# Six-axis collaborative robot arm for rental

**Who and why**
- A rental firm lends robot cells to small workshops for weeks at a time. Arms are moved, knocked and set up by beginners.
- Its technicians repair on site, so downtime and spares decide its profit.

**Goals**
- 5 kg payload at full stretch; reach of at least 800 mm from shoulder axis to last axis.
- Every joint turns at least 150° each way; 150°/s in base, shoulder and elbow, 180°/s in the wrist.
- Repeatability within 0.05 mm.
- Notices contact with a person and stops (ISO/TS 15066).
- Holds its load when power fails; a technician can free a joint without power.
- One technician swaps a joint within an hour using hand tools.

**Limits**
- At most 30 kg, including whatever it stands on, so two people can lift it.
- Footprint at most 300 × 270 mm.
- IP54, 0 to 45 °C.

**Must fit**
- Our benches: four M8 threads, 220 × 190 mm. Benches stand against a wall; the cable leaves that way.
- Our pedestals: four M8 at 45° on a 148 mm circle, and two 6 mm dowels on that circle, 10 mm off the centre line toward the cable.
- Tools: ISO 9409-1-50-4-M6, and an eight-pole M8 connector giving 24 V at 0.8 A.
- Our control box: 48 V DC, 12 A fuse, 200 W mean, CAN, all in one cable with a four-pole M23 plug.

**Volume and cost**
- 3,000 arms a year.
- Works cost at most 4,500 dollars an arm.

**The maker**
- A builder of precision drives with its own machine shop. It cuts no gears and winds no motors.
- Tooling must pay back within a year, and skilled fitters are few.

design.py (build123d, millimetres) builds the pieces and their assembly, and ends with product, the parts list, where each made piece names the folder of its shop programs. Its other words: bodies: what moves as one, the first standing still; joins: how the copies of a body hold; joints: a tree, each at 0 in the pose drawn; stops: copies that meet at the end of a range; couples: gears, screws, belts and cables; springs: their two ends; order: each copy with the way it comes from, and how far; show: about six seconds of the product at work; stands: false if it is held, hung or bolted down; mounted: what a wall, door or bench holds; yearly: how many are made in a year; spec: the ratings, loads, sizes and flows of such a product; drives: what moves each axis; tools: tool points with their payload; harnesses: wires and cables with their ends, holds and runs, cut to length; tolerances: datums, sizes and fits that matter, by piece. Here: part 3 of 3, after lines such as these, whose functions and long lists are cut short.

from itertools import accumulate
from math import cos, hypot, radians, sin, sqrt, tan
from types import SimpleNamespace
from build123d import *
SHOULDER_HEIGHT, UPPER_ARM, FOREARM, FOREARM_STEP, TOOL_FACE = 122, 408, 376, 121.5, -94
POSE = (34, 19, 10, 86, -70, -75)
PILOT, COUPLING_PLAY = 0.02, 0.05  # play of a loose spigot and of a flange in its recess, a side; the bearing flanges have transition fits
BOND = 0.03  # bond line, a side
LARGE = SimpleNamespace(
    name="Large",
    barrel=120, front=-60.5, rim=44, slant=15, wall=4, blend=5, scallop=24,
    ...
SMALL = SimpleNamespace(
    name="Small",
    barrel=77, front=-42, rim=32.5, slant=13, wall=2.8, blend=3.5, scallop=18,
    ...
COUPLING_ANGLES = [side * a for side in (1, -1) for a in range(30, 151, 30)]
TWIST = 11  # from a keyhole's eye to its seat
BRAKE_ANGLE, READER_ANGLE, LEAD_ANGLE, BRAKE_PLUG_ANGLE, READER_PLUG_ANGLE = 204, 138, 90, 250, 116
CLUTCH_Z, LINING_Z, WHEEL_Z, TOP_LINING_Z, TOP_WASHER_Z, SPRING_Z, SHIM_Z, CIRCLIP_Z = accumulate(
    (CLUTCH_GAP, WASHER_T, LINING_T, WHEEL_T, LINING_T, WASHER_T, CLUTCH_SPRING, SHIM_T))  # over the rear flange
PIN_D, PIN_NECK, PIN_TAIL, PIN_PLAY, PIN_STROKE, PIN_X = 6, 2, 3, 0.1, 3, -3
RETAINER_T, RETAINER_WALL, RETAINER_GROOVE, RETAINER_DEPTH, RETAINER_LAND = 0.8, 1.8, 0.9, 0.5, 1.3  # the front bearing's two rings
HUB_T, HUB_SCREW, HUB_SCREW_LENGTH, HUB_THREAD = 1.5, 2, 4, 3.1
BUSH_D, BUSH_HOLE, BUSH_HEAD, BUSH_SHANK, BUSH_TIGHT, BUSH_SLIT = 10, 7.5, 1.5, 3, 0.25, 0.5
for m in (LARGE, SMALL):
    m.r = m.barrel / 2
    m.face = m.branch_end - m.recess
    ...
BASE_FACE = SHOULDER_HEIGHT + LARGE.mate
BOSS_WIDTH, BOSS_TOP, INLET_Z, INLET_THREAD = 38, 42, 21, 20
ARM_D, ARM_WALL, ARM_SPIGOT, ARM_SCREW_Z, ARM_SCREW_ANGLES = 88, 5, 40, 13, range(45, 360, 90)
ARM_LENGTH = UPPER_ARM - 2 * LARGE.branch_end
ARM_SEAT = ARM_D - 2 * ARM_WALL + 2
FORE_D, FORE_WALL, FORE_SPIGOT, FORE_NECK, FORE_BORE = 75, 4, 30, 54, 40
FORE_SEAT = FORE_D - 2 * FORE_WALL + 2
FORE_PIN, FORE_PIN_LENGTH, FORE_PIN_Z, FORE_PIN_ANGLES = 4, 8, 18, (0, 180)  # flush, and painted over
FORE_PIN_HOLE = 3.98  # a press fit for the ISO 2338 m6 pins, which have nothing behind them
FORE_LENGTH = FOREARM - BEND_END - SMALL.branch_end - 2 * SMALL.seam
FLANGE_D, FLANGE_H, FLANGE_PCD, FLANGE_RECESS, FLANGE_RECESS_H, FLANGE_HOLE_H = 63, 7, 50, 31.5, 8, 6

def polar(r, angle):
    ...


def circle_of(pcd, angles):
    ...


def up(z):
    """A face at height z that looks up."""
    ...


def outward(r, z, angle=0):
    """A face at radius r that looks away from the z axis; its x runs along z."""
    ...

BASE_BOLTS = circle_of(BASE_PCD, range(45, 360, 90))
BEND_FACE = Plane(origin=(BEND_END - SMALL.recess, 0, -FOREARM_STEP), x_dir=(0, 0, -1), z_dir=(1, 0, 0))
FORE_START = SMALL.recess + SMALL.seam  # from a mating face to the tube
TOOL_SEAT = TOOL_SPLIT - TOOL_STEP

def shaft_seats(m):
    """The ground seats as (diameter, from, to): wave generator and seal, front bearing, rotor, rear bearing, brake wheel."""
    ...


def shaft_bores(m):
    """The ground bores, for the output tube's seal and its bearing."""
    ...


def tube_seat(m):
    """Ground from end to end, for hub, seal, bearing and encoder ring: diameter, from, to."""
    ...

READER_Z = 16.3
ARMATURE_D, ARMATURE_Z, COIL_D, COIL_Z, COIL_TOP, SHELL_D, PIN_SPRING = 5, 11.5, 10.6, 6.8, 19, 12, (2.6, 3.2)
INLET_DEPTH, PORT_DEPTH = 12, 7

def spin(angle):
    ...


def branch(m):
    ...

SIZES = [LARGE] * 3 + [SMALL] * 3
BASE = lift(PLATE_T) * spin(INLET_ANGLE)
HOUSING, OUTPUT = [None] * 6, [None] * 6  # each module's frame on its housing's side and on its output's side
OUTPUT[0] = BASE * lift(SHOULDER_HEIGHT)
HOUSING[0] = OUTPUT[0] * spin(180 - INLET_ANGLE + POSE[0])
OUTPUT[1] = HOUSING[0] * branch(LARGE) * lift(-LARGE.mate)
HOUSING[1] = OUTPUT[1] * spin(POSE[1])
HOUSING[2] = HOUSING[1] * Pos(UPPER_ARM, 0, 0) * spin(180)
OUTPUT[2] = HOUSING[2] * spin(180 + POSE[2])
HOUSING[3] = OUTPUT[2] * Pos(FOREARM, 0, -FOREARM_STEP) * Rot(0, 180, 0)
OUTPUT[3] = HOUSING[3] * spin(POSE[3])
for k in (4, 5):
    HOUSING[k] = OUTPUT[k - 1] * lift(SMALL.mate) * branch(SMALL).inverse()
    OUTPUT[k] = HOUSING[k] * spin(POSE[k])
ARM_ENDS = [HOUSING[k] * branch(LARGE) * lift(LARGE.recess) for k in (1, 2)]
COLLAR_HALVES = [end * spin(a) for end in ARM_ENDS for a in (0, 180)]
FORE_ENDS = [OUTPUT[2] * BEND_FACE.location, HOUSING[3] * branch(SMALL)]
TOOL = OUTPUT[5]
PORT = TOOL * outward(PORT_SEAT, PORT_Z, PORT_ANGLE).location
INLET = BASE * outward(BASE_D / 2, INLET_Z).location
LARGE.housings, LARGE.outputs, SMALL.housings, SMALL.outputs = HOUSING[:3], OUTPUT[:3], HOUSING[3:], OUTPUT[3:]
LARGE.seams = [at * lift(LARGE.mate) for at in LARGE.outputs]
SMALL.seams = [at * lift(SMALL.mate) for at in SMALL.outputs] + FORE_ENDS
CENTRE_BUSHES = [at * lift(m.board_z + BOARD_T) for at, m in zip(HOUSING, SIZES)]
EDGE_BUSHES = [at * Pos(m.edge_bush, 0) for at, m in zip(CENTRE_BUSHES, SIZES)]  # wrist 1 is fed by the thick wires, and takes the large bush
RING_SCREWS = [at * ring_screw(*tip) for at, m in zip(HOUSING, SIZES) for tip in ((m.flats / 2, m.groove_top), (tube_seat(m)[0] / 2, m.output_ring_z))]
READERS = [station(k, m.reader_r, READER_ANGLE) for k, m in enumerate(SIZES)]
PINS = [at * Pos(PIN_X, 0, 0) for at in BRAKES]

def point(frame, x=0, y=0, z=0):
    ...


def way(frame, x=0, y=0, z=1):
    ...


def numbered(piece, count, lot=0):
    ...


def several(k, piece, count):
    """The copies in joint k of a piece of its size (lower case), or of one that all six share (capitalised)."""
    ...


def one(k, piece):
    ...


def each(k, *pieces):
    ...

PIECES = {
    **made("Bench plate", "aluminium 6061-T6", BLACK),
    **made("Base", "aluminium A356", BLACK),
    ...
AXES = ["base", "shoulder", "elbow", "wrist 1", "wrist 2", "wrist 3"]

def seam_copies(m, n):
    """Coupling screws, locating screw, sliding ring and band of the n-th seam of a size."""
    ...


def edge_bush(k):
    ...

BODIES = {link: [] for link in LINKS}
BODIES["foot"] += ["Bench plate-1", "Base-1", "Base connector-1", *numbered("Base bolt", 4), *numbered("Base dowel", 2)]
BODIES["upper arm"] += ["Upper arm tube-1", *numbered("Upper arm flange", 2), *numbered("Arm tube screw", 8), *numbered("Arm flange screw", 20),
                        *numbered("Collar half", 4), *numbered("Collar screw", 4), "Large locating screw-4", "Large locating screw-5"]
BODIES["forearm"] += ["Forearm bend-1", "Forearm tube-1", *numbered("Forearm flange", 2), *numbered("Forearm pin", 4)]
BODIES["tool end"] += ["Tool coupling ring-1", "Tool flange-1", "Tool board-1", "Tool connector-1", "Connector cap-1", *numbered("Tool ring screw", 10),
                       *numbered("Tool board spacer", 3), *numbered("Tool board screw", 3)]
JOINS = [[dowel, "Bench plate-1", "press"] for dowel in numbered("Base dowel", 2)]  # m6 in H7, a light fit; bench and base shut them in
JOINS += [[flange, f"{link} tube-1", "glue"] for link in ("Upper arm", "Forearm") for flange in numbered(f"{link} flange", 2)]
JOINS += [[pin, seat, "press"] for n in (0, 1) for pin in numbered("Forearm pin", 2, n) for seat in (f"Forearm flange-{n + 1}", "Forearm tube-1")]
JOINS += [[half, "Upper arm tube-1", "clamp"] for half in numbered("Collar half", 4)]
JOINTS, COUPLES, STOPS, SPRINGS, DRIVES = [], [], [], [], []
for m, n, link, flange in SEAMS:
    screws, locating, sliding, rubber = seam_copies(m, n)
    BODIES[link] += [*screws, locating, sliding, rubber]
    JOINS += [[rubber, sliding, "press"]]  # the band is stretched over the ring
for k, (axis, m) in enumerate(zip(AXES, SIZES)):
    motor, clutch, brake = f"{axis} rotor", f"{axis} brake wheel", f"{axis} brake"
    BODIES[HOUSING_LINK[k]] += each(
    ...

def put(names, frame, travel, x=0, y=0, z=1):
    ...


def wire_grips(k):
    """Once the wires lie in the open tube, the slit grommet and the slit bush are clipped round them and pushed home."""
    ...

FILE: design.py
def module_order(k):
    m, at, axis = SIZES[k], HOUSING[k], AXES[k]
    front, rear = (lambda names, travel, z=z: put(names, at, travel, z=z) for z in (-1, 1))
    long, ring_screws = m.top - m.mate, several(k, "Encoder screw", 2)
    washers, linings, brim, spline = (several(k, piece, 2) for piece in ("brake washer", "brake lining", "brim O-ring", "spline O-ring"))
    return [
        {"group": f"{axis} fixed bearing", "steps": [
            {"put": each(k, "front flange")}, rear(each(k, "front bearing inner ring", "front bearing outer ring"), 15),
            {"put": each(k, "bore retaining ring"), "in_place": "wound"}]},
        {"group": f"{axis} motor", "steps": [
            {"put": each(k, "motor shaft")}, front(each(k, "motor rotor"), long), rear(each(k, "rear bearing inner ring", "rear bearing outer ring"), 35),
            rear(each(k, "tube bearing inner ring", "tube bearing outer ring"), 10), front(each(k, "tube seal"), 10),
            front(f"@{axis} fixed bearing", 45),  # a sleeve presses on the inner ring, through the seal's empty bore
            {"put": each(k, "shaft retaining ring"), "in_place": "wound"}, front(each(k, "shaft seal"), 35)]},
        {"group": f"{axis} hat", "steps": [{"put": each(k, "flexspline")}, front(brim[0], 40), rear(brim[1], 10)]},
        {"group": f"{axis} spline", "steps": [{"put": each(k, "circular spline")}, front(spline[0], 10), rear(spline[1], 10)]},
        *[{"group": f"{axis} lined washer {n + 1}", "steps": [{"put": [washers[n]]}, side(linings[n], 10)]} for n, side in enumerate((rear, front))],
        {"group": f"{axis} tube", "steps": [{"put": each(k, "tube hub")}, rear(each(k, "hub O-ring"), 10), rear(each(k, "output tube"), 10)]},
        {"group": f"{axis} driver", "steps": [{"put": each(k, "driver board")}, front(each(k, "Output encoder reader"), 10)]},
        {"group": f"{axis} module", "steps": [
            {"put": each(k, "housing")}, front(each(k, "motor stator", "motor windings"), long),
            rear(each(k, "rear flange"), 60), rear(several(k, "rear screw", 4), 60), front(each(k, "wave washer"), long),
            front(f"@{axis} motor", long),  # the housing is warmed by 30 K to take both flanges
            front(f"@{axis} hat", 40), front(each(k, "output bearing inner ring", "output bearing outer ring"), 40), front(each(k, "clamp ring"), 20),
            front(f"@{axis} spline", 20), front(each(k, "wave generator"), 20), front(several(k, "generator screw", 4), 25),
            # The motor turns slowly while the gear screws are drawn crosswise, so that the mesh centres the output bearing in its play.
            # A dial on the generator must then read the spline within 0.02 of centre.
            front(several(k, "gear screw", m.gear_count), 50), front(each(k, "output flange"), 15), front(several(k, "output screw", 2 * m.output_pairs), 30),
            *[rear(name, 50) for name in (f"@{axis} lined washer 1", one(k, "brake wheel"), f"@{axis} lined washer 2", *each(k, "clutch spring", "clutch shim"))],
            {"put": each(k, "circlip"), "in_place": "opened"},  # the slip torque is measured here, and the shim changed to suit
            rear(each(k, "motor encoder ring"), 50), put(ring_screws[0], RING_SCREWS[2 * k], m.r),
            front(f"@{axis} tube", long), front(several(k, "Hub screw", 6), 15),
            rear(each(k, "output encoder ring"), 30),
            rear(each(k, "Brake solenoid frame", "Brake solenoid coil", "Brake pin", "Brake spring"), 50),
            rear(each(k, "Motor encoder reader"), 50), rear(several(k, "Bracket screw", 4), 50), rear(several(k, "Board spacer", 3), 50),
            rear(f"@{axis} driver", 40), rear(several(k, "Board screw", 3), 35),
            put(ring_screws[1], RING_SCREWS[2 * k + 1], m.r),  # the ring is slid up its tube against a feeler of the air gap under the reader, and locked there
            rear(several(k, "cap post", 3), 50), *(wire_grips(k) if k else []),
            *([put(seam_copies(*BRANCH_SEAM[k])[0], at * branch(m), 25)] if k in BRANCH_SEAM else [])]}]


def couple(group, m, n, flange_comes):
    """Heads through the keyholes, a twist, the locating screw, then ring and band."""
    # The screws stand loose until the twist, and a spanner tightens them through the seam; the band waits on the branch
    face, side = m.seams[n], 1 if flange_comes else -1
    _, locating, sliding, rubber = seam_copies(m, n)
    return [{**put(group, face, 30, z=side), "turn": {"at": point(face), "axis": way(face), "angle": -side * TWIST}},
            put(locating, face, 15, 1, 0, 0), {"put": [sliding], "in_place": "opened"}, {"put": [rubber], "in_place": "opened"}]


def collar_order(n):
    halves = [(2 * n + i + 1, COLLAR_HALVES[2 * n + i]) for i in (0, 1)]
    return [put(f"Large locating screw-{4 + n}", ARM_ENDS[n], 15, 1, 0, 0),
            *[{"put": [name], "path": [[18 * v for v in way(ARM_ENDS[n])], [40 * v for v in way(ARM_ENDS[n], *polar(1, a), 0)]]}
              for name, a in zip(numbered("Arm flange screw", 10, n), COUPLING_ANGLES)],
            *[put(f"{piece}-{i}", at, 60, 0, 1, 0) for piece in ("Collar half", "Collar screw") for i, at in halves]]


BRANCH_SEAM = {0: (LARGE, 1), 3: (SMALL, 4), 4: (SMALL, 0), 5: (SMALL, 1)}
ORDER = [
    *module_order(0),
    {"group": "foot", "steps": [  # the connector's leads are threaded from the base's open underside
        {"put": ["Base-1"]}, put("Base connector-1", INLET, 60), put(seam_copies(LARGE, 0)[0], BASE, 25), *couple("@base module", LARGE, 0, True), *wire_grips(0)]},
    {"put": ["Bench plate-1"]}, put(numbered("Base dowel", 2), BASE, 20), put("@foot", BASE, 20),
    *[{"put": [bolt], "path": [[0, 0, 31], [40 * v for v in way(BASE, *at, 0)]]} for bolt, at in zip(numbered("Base bolt", 4), BASE_BOLTS)],
    *module_order(1), *couple("@shoulder module", LARGE, 1, True),
    {"group": "upper arm", "steps": [
        {"put": ["Upper arm tube-1"]}, *[put(f"Upper arm flange-{n + 1}", end, 50, z=-1) for n, end in enumerate(ARM_ENDS)],
        *[put(f"Arm tube screw-{4 * n + i + 1}", end * spin(a), 15, 1, 0, 0) for n, end in enumerate(ARM_ENDS) for i, a in enumerate(ARM_SCREW_ANGLES)]]},
    put("@upper arm", ARM_ENDS[0], 20), *collar_order(0),
    *module_order(2), put("@elbow module", ARM_ENDS[0], 20), *collar_order(1),
    {"group": "bend", "steps": [{"put": ["Forearm bend-1"]}, put(seam_copies(LARGE, 2)[0], OUTPUT[2], 25), put(seam_copies(SMALL, 3)[0], FORE_ENDS[0], 25)]},
    *couple("@bend", LARGE, 2, False),
    {"group": "forearm", "steps": [
        {"put": ["Forearm tube-1"]}, *[put(f"Forearm flange-{n + 1}", end, 40, z=-1) for n, end in enumerate(FORE_ENDS)],
        *[put(pin, end * spin(a), 15, 1, 0, 0) for n, end in enumerate(FORE_ENDS) for pin, a in zip(numbered("Forearm pin", 2, n), FORE_PIN_ANGLES)]]},
    *couple("@forearm", SMALL, 3, True),
    *[step for k in (3, 4, 5) for step in (*module_order(k), *couple(f"@{AXES[k]} module", *BRANCH_SEAM[k], False))],
    {"group": "tool end", "steps": [
        {"put": ["Tool flange-1"]}, put(numbered("Tool board spacer", 3), TOOL, 25), put("Tool board-1", TOOL, 25), put(numbered("Tool board screw", 3), TOOL, 30),
        put("Tool connector-1", PORT, 15), put("Connector cap-1", PORT, 15), put("Tool coupling ring-1", TOOL, 10), put(numbered("Tool ring screw", 10), TOOL, 25),
        put(seam_copies(SMALL, 2)[0], TOOL, 25)]},
    *couple("@tool end", SMALL, 2, False),
    *[put(names, HOUSING[k], 60) for k in range(6)
      for names in (edge_bush(k), each(k, "gasket"), each(k, "cap"), several(k, "Sealing washer", 3), several(k, "Cap screw", 3))]]


# ---------------------------------------------------------------- tolerances
def fit(d, z, size, **more):
    return {"at": [0, 0, z], "d": d, "size": size, **more}


def level(r, z, place=0.05):
    return {"at": [0, -r, z], "place": place}


def recess_fit(m, face):
    return {"at": point(face.location, z=m.recess / 2), "d": m.recess_d, "size": "H8"}


def spigot_fit(m, z):
    return fit(m.recess_d - 2 * COUPLING_PLAY, z + 1, "h7")


def forearm_pin_fits(d, levels):
    return [{"at": point(outward(d / 2, z, a).location, z=-1), "d": FORE_PIN_HOLE, "size": "H7"} for z in levels for a in FORE_PIN_ANGLES]


def module_tolerances(m):
    """Both halves of each fit, and the lengths that set the shaft's end play and the brake wheel's height beside its pin.
    The front flange's rim is a transition fit, and its bearing seat K6: from wave generator to housing no fit has play drawn into its size."""
    z, front, rear = m.name, m.front_bearing[0] / 2, m.rear_bearing[0] / 2
    rim, seat, journal = [0, 0.025], [-0.013, 0.003], [-0.004, 0.004]
    return {
        f"{z} housing": {"datums": [[m.gear / 2 - 2, 0, m.gear_seat], [m.gear / 2, 0, m.race_face]],
                         "features": [fit(m.gear, m.race_face, "H6"), fit(m.stator + 2 * BOND, m.stack_z, "H7", position=0.04), fit(m.pilot, m.rear_boss, "H6", position=0.02),
                                      level(m.pilot / 2 + 1.5, m.rear_seat), recess_fit(m, outward(m.face, 0))]},
        f"{z} clamp ring": {"features": [fit(m.gear - 2 * COUPLING_PLAY, m.race_face - 0.8, "h9")]},
        f"{z} front flange": {"datums": [[m.gear / 2 - 2, 0, m.gear_seat], [m.gear / 2, 0, m.brim_z + 1]],
                              "features": [fit(m.front_bearing[1], m.bearing_z + 3, seat, position=0.025, ra=0.8), fit(m.gear, m.brim_z + 1, rim), fit(m.seal[1], m.seal_z + 1, "H8"),
                                           level(m.gear / 2 - 2, m.brim_z), level(m.front_bearing[1] / 2 - 0.3, m.bearing_z),
                                           fit(m.bore_groove, m.bearing_end + 0.4, "H11"), level(m.bore_groove / 2 - 0.25, m.bearing_end + RETAINER_GROOVE)]},
        f"{z} rear flange": {"datums": [[0, -m.pilot / 2 - 1.5, m.rear_seat], [0, -m.pilot / 2, m.rear_boss + 2]],
                             "features": [fit(m.rear_bearing[1], m.rear_boss + 2, "H6", position=0.02, ra=0.8), fit(m.pilot, m.rear_boss + 2, "js6"), level(m.pin_r, m.deck),
                                          {"at": [*polar(m.pin_r, BRAKE_ANGLE), m.rear_seat], "d": PIN_D, "size": "H8"}]},
        f"{z} motor shaft": {"datums": [[front + 1, 0, m.bearing_end]],
                             "features": [*[fit(d, z0 + 2, size, ra=0.4) for (d, z0, _), size in zip(shaft_seats(m), ("h5", journal, "h6", journal, "h7"))],
                                          *[fit(d, z0 + 1, size) for (d, z0, _), size in zip(shaft_bores(m), ("H8", "H6"))], level(rear - 0.3, m.deck + CLUTCH_Z),
                                          fit(m.shaft_groove, m.bearing_z - 0.4, "h11"), level(m.shaft_groove / 2 + 0.25, m.bearing_z - RETAINER_GROOVE)]},
        f"{z} output tube": {"datums": [[m.tube / 2 - 0.7, 0, m.mate + 1]], "features": [fit(tube_seat(m)[0], m.shaft_start, "h6", ra=0.4)]},
        f"{z} tube hub": {"features": [fit(m.hub_boss - PILOT, m.mate + HUB_T + 1, "h7"), fit(m.tube + BOND, m.hub_seal_z, "H7")]},
        f"{z} output flange": {"features": [fit(m.spline + PILOT, m.web + 1, "H7"), fit(m.hub_boss, m.hub_seal_z, "H7"), spigot_fit(m, m.mate)]}}

TOLERANCES = {name: {"general": "ISO 2768-mK", **more} for name, more in {
    **module_tolerances(LARGE), **module_tolerances(SMALL),
    "Base": {"features": [recess_fit(LARGE, up(BASE_FACE))]},
    "Upper arm tube": {"features": [fit(ARM_SEAT, z, "H8") for z in (ARM_SPIGOT / 2, ARM_LENGTH - ARM_SPIGOT / 2)]},
    "Upper arm flange": {"features": [spigot_fit(LARGE, -LARGE.recess), fit(ARM_SEAT - 2 * BOND, ARM_SPIGOT / 2, "h8")]},
    "Forearm bend": {"features": [recess_fit(LARGE, up(LARGE.mate)), recess_fit(SMALL, BEND_FACE)]},
    "Forearm tube": {"features": [*[fit(FORE_SEAT, z, "H8") for z in (FORE_SPIGOT / 3, FORE_LENGTH - FORE_SPIGOT / 3)],
                                  *forearm_pin_fits(FORE_D, (FORE_PIN_Z, FORE_LENGTH - FORE_PIN_Z))]},
    "Forearm flange": {"features": [spigot_fit(SMALL, 0), fit(FORE_SEAT - 2 * BOND, FORE_START + FORE_SPIGOT / 3, "h8"),
                                    *forearm_pin_fits(FORE_SEAT, [FORE_START + FORE_PIN_Z])]},
    "Tool coupling ring": {"features": [recess_fit(SMALL, up(SMALL.mate)), spigot_fit(SMALL, TOOL_SEAT)]},
    "Tool flange": {"features": [fit(FLANGE_RECESS, TOOL_FACE + 3, "H7"), fit(FLANGE_D, TOOL_FACE + 3, "h7"), fit(SMALL.recess_d, TOOL_SEAT + 1, "H8")]}}.items()}
TOLERANCES["together"] = [["Forearm tube", "Forearm flange"]]

# ---------------------------------------------------------------- wiring
# The control box feeds 48 V (4.2 A mean, 12 A at most) and CAN to the base connector; its stop button halts the motors, then cuts the 48 V, and the brake pins rise.
# If supply, driver or coil fails at full speed, the pin rises over 2 mm between two spokes, past the star's thickness, and the clutch stops the motor.
# When the 48 V fails, each driver closes its bridge's three lower switches once the motor is slow; a capacitor holds them closed for a few seconds.
# Braking resistor and 12 A fuse (silicone AWG18 bears 16 A) are in that box; the connector's shell bonds the base to the cable's screen.
# Further fuses: 5 A at each small driver's inlet, ahead of all AWG20; 1 A on the tool board; 0.25 A in each brake's feed.
# Seven wire sets pass both from board to board: terminals J1 (edge) and J2 (centre), latching CAN plugs J3 and J4; the tool board ends the bus.
# Each driver makes 12 V (1 A, gates) and 3.3 V (2 A, logic and encoders). Motor: bridge with a thermistor, plug J5 (15 A, 30 A for seconds),
# 8.7 A (large) or 1.8 A (small), twice that for seconds. Brake solenoid: switch at J7, 125 mA for 0.1 s, then pulsed to 36 mA.
# Motor encoder (J6): gives the position. Output encoder (on the board): tells at start-up which of its turns the motor is on.
# The tool board gives 0, 12 or 24 V at 0.8 A to the M8 port.
CAN = [("CANH", "1", "AWG26 PTFE white"), ("CANL", "2", "AWG26 PTFE blue")]
BUS = [("AWG18", 10), ("AWG18", 8), ("AWG18", 6), ("AWG18", 4), ("AWG20", 3), ("AWG20", 2), ("AWG20", 0.7)]
LARGE.free = SimpleNamespace(twist=131, centre_power=40, centre_can=34, edge_power=26, edge_can=36, motor=88, loop=(5.5, 21), encoder=58, brake=55,
                             arch=[(-7.5, 0, 8)])
SMALL.free = SimpleNamespace(twist=103, centre_power=27, centre_can=27, edge_power=28, edge_can=26, motor=86, loop=(5, 21), encoder=54, brake=46,
                             arch=[(0, -5.5, 7.5), (-2, -14.5, 5)])


def harness(name, after, ends, holds, runs, wires):
    return {"name": name, "after": after, "ends": ends, "holds": holds, "wires": wires, "runs": [{"via": via, "cover": cover} if cover else via for via, cover in runs]}


def socket_of(k, ref, **more):
    return {"board": one(k, "driver board"), "ref": ref, **more}


def centre_tail(k, *onward):
    """From joint k's board through its bush and down its output tube, where the wires twist, to the grommet in its flange."""
    m, at = SIZES[k], CENTRE_BUSHES[k]
    (r, angle), (x, y) = m.centre_terminal, m.centre_plug
    return SimpleNamespace(
        power="centre power", plus="+48V", can="centre can", hold="grommet", onward=[point(OUTPUT[k], *p) for p in onward],
        ends={"centre power": socket_of(k, "J2", out=way(at, *polar(-1, angle), 0)),
              "centre can": socket_of(k, "J4", fitted_in_place=True, keyed="J3 and J4 are in parallel")},
        holds={"centre": {"by": one(k, "wire bush"), "after": one(k, "wire bush"), "at": point(at), "along": way(at)},
               "grommet": {"by": one(k, "wire grommet"), "after": one(k, "wire grommet"), "at": point(OUTPUT[k], z=m.mate), "along": way(at)}},
        runs=[(["centre", m.free.centre_power, point(at, *polar(0.25 * r, angle), BUSH_HEAD + 0.25 * r), "centre power"], None),
              (["centre", m.free.centre_can, point(at, x / 2, y / 2, 13), "centre can"], "twisted"), (["centre", m.free.twist, "grommet"], "twisted")])


def edge_tail(k, side="edge"):
    """From joint k's board through the bush in its edge, down beside the motor and out of its branch's window."""
    m, at, power, can = SIZES[k], CENTRE_BUSHES[k], f"{side} power", f"{side} can"
    r, (x, y) = m.edge_bush, m.edge_plug
    return SimpleNamespace(
        power=power, plus="+48V" if m is LARGE else "+48V_IN", can=can, hold=side, onward=[point(HOUSING[k], r + 1, 0, 14), point(HOUSING[k], m.face - 3, 0, 1)],
        ends={power: socket_of(k, "J1", after=edge_bush(k), out=way(at, 1, 0, 0)), can: socket_of(k, "J3", after=edge_bush(k), keyed="J3 and J4 are in parallel")},
        holds={side: {"by": edge_bush(k), "after": edge_bush(k), "at": point(EDGE_BUSHES[k]), "along": way(at)}},
        runs=[([side, m.free.edge_power, *[point(EDGE_BUSHES[k], *p) for p in m.free.arch], power], None),
              ([side, m.free.edge_can, point(at, (r + x) / 2, y / 2, 13), can], "twisted")])


def inlet_tail():
    """The base connector comes with its leads."""
    pins = {str(n): point(INLET, *at, -INLET_DEPTH) for n, at in enumerate(circle_of(8, range(0, 360, 90)), 1)}
    return SimpleNamespace(
        power="inlet", plus="+48V", can="inlet", hold="inlet", onward=[point(BASE, 20, 0, INLET_Z)], holds={}, runs=[],
        ends={"inlet": {"on": "Base connector-1", "by": "lead", "at": point(INLET, z=-INLET_DEPTH), "out": way(INLET, z=-1), "pins": pins}})


def tool_tail():
    """A loop that lets the tool end be plugged in before it is coupled; both plugs latch."""
    z = TOOL_SEAT - 3
    return SimpleNamespace(
        power="tool power", plus="+48V_IN", can="tool can", hold="tool", onward=[point(TOOL, *polar(r, a), z) for r, a in ((17, 60), (16, 120), (10, 170))],
        ends={"tool power": {"board": "Tool board-1", "ref": "J1"}, "tool can": {"board": "Tool board-1", "ref": "J3"}},
        holds={"tool": {"at": point(TOOL, 16, 0, z), "along": way(TOOL, 0, -1, 0), "body": "tool end"}},
        runs=[(["tool", 24, "tool power"], None), (["tool", 23, "tool can"], "twisted")])


def wire_set(n, after, a, length, b, cover="twisted"):
    """The CAN pair is twisted from end to end."""
    (gauge, amps), skip, plus = BUS[n], 2 * (a.can == a.power), a.plus if a.plus == b.plus else f"{a.plus}>{b.plus}"
    return harness(f"Wire set {n + 1}", after, a.ends | b.ends, a.holds | b.holds, a.runs + b.runs + [([a.hold, length, *a.onward, *b.onward[::-1], b.hold], cover)],
                   [[net, f"{a.power}.{pin}", f"{b.power}.{pin}", f"{gauge} silicone {colour}", amps] for net, pin, colour in ((plus, 1, "red"), ("GND", 2, "black"))] +
                   [[net, f"{a.can}.{int(pin) + skip}", f"{b.can}.{pin}", wire, 0.05] for net, pin, wire in CAN])


def leads(name, after, copy, frame, at, out, row, length, plug, wires, *via):
    """The wires that a bought unit comes with, crimped into a plug."""
    lead = {"on": copy, "by": "lead", "at": point(frame, *at), "out": way(frame, *out), "row": way(frame, *row)}
    return harness(name, after, {"unit": lead, "plug": plug}, {}, [(["unit", length, *[point(frame, *p) for p in via], "plug"], None)],
                   [[net, f"unit.{pin}", f"plug.{pin}", *wire] for pin, (net, *wire) in enumerate(wires, 1)])


def fine(nets, colours, amps):
    return [(net, f"AWG28 PTFE {colour}", amps) for net, colour in zip(nets.split(), colours.split())]


# Each module is wired on the bench, with both ends of its tube open. The tail that hangs from its flange, plug and all, goes through bend,
# arm tube and the next branch's window as these are brought on; the edge bush grips it last, and frees it when a module is changed.
WIRED = [several(k, "cap post", 3)[0] for k in range(6)]
HARNESSES = [wire_set(n, *row) for n, row in enumerate((
    ("@base module", inlet_tail(), 90, centre_tail(0)), (WIRED[1], edge_tail(0), 59, centre_tail(1)),
    (WIRED[1], edge_tail(1, "shoulder"), 398, edge_tail(2, "elbow"), "twisted braid"),
    (WIRED[2], centre_tail(2, (10, 0, 16 - FOREARM_STEP), (50, 0, -FOREARM_STEP), (FOREARM / 2, 0, -FOREARM_STEP)), 408, edge_tail(3), "twisted braid"),
    (WIRED[3], centre_tail(3), 51, edge_tail(4)), (WIRED[4], centre_tail(4), 51, edge_tail(5)), (WIRED[5], centre_tail(5), 70, tool_tail())))]
HARNESSES.append(leads("Tool port leads", "Tool connector-1", "Tool connector-1", PORT, (0, 0, -PORT_DEPTH), (0, 0, -1), (0, 1, 0), 24,
                       {"board": "Tool board-1", "ref": "J5", "fitted_in_place": True},
                       fine("GND +24V", "white brown", 0.8) + fine("IO1 IO2 IO3 IO4 AIN1 AIN2", "grey blue green yellow red pink", 0.1)))
# The three plugs under a driver go in while it is held 45 above its spacers; their slack then lies outside of reader and solenoid.
ENCODER_LOOP, BRAKE_LOOP = [(8, 3, 18), (9, 7.5, 12), (8.5, 3, 7), (8.5, -4, 6.5), (6.5, -11, 7)], [(6, 9, 20), (9, 10, 12), (6, 16, 4)]
for k, (axis, m) in enumerate(zip(AXES, SIZES)):
    before_board, r, z = several(k, "Board spacer", 3)[0], m.stator / 2 - m.stator_rim - 2, m.stack_end + m.winding
    (gauge, amps), pocket, half, depth = ("AWG16", 8.7) if m is LARGE else ("AWG22", 1.8), m.board / 2 - 3, *m.free.loop
    slack = [(pocket - 3, -2, z), (pocket, -half, z - depth / 2), (pocket, 0, z - depth), (pocket, half, z - depth / 2), (pocket, 2, z + 8)]  # hangs in a pocket of the housing
    HARNESSES += [
        leads(f"Motor leads {k + 1}", before_board, one(k, "motor windings"), HOUSING[k] * spin(LEAD_ANGLE), (r, 0, z), (1, 0, 0.5), (0, 1, 0),
              m.free.motor, socket_of(k, "J5", fitted_in_place=True), [(f"MOTOR_{phase}", f"{gauge} PTFE black", amps) for phase in "UVW"], *slack),
        leads(f"Encoder leads {k + 1}", before_board, one(k, "Motor encoder reader"), READERS[k], (4.5, -2, READER_Z), (1, 1, 0), (0, 0, 1), m.free.encoder, socket_of(k, "J6"),
              fine("+3V3 GND ENC_A ENC_B ENC_Z", "red black green white yellow", 0.03), *ENCODER_LOOP),
        leads(f"Brake leads {k + 1}", before_board, one(k, "Brake solenoid frame"), PINS[k], (0, SHELL_D / 2, COIL_TOP - 1), (0, 1, 0), (1, 0, 0), m.free.brake,
              socket_of(k, "J7", keyed="under the board"), fine("BRAKE_FEED BRAKE", "red black", 0.07), *BRAKE_LOOP)]

product = {
    "name": "I5 six-axis collaborative robot arm",
    "yearly": 3000,
    "pieces": PIECES, "bodies": BODIES, "joins": JOINS, "joints": JOINTS, "couples": COUPLES, "stops": STOPS, "springs": SPRINGS, "drives": DRIVES,
    "tools": [{"on": "Tool flange-1", "at": point(TOOL, z=TOOL_FACE), "payload_kg": 5}],
    "harnesses": HARNESSES, "tolerances": TOLERANCES, "order": ORDER,
    "show": [{"move": {axis: angle - drawn for axis, angle, drawn in zip(AXES, angles, POSE)}, "seconds": seconds} for angles, seconds in (
        ((50, -35, -95, -40, -90, 90), 1.6), ((50, -15, -85, -10, -90, 90), 0.6), ((-45, -15, -85, -10, -90, -100), 1.5),
        ((-45, -35, -95, -40, -90, -100), 0.6), ((-10, 5, -60, 35, 10, -30), 1.1), (POSE, 1))],
    "stands": False, "mounted": ["Bench plate-1"],
    "spec": {"grams": 26100, "volts": 48, "watts": 200, "ip": 54, "celsius": [0, 45], "mates": [["Tool flange-1", "PCD 50"], ["Base-1", "PCD 148"]]}}
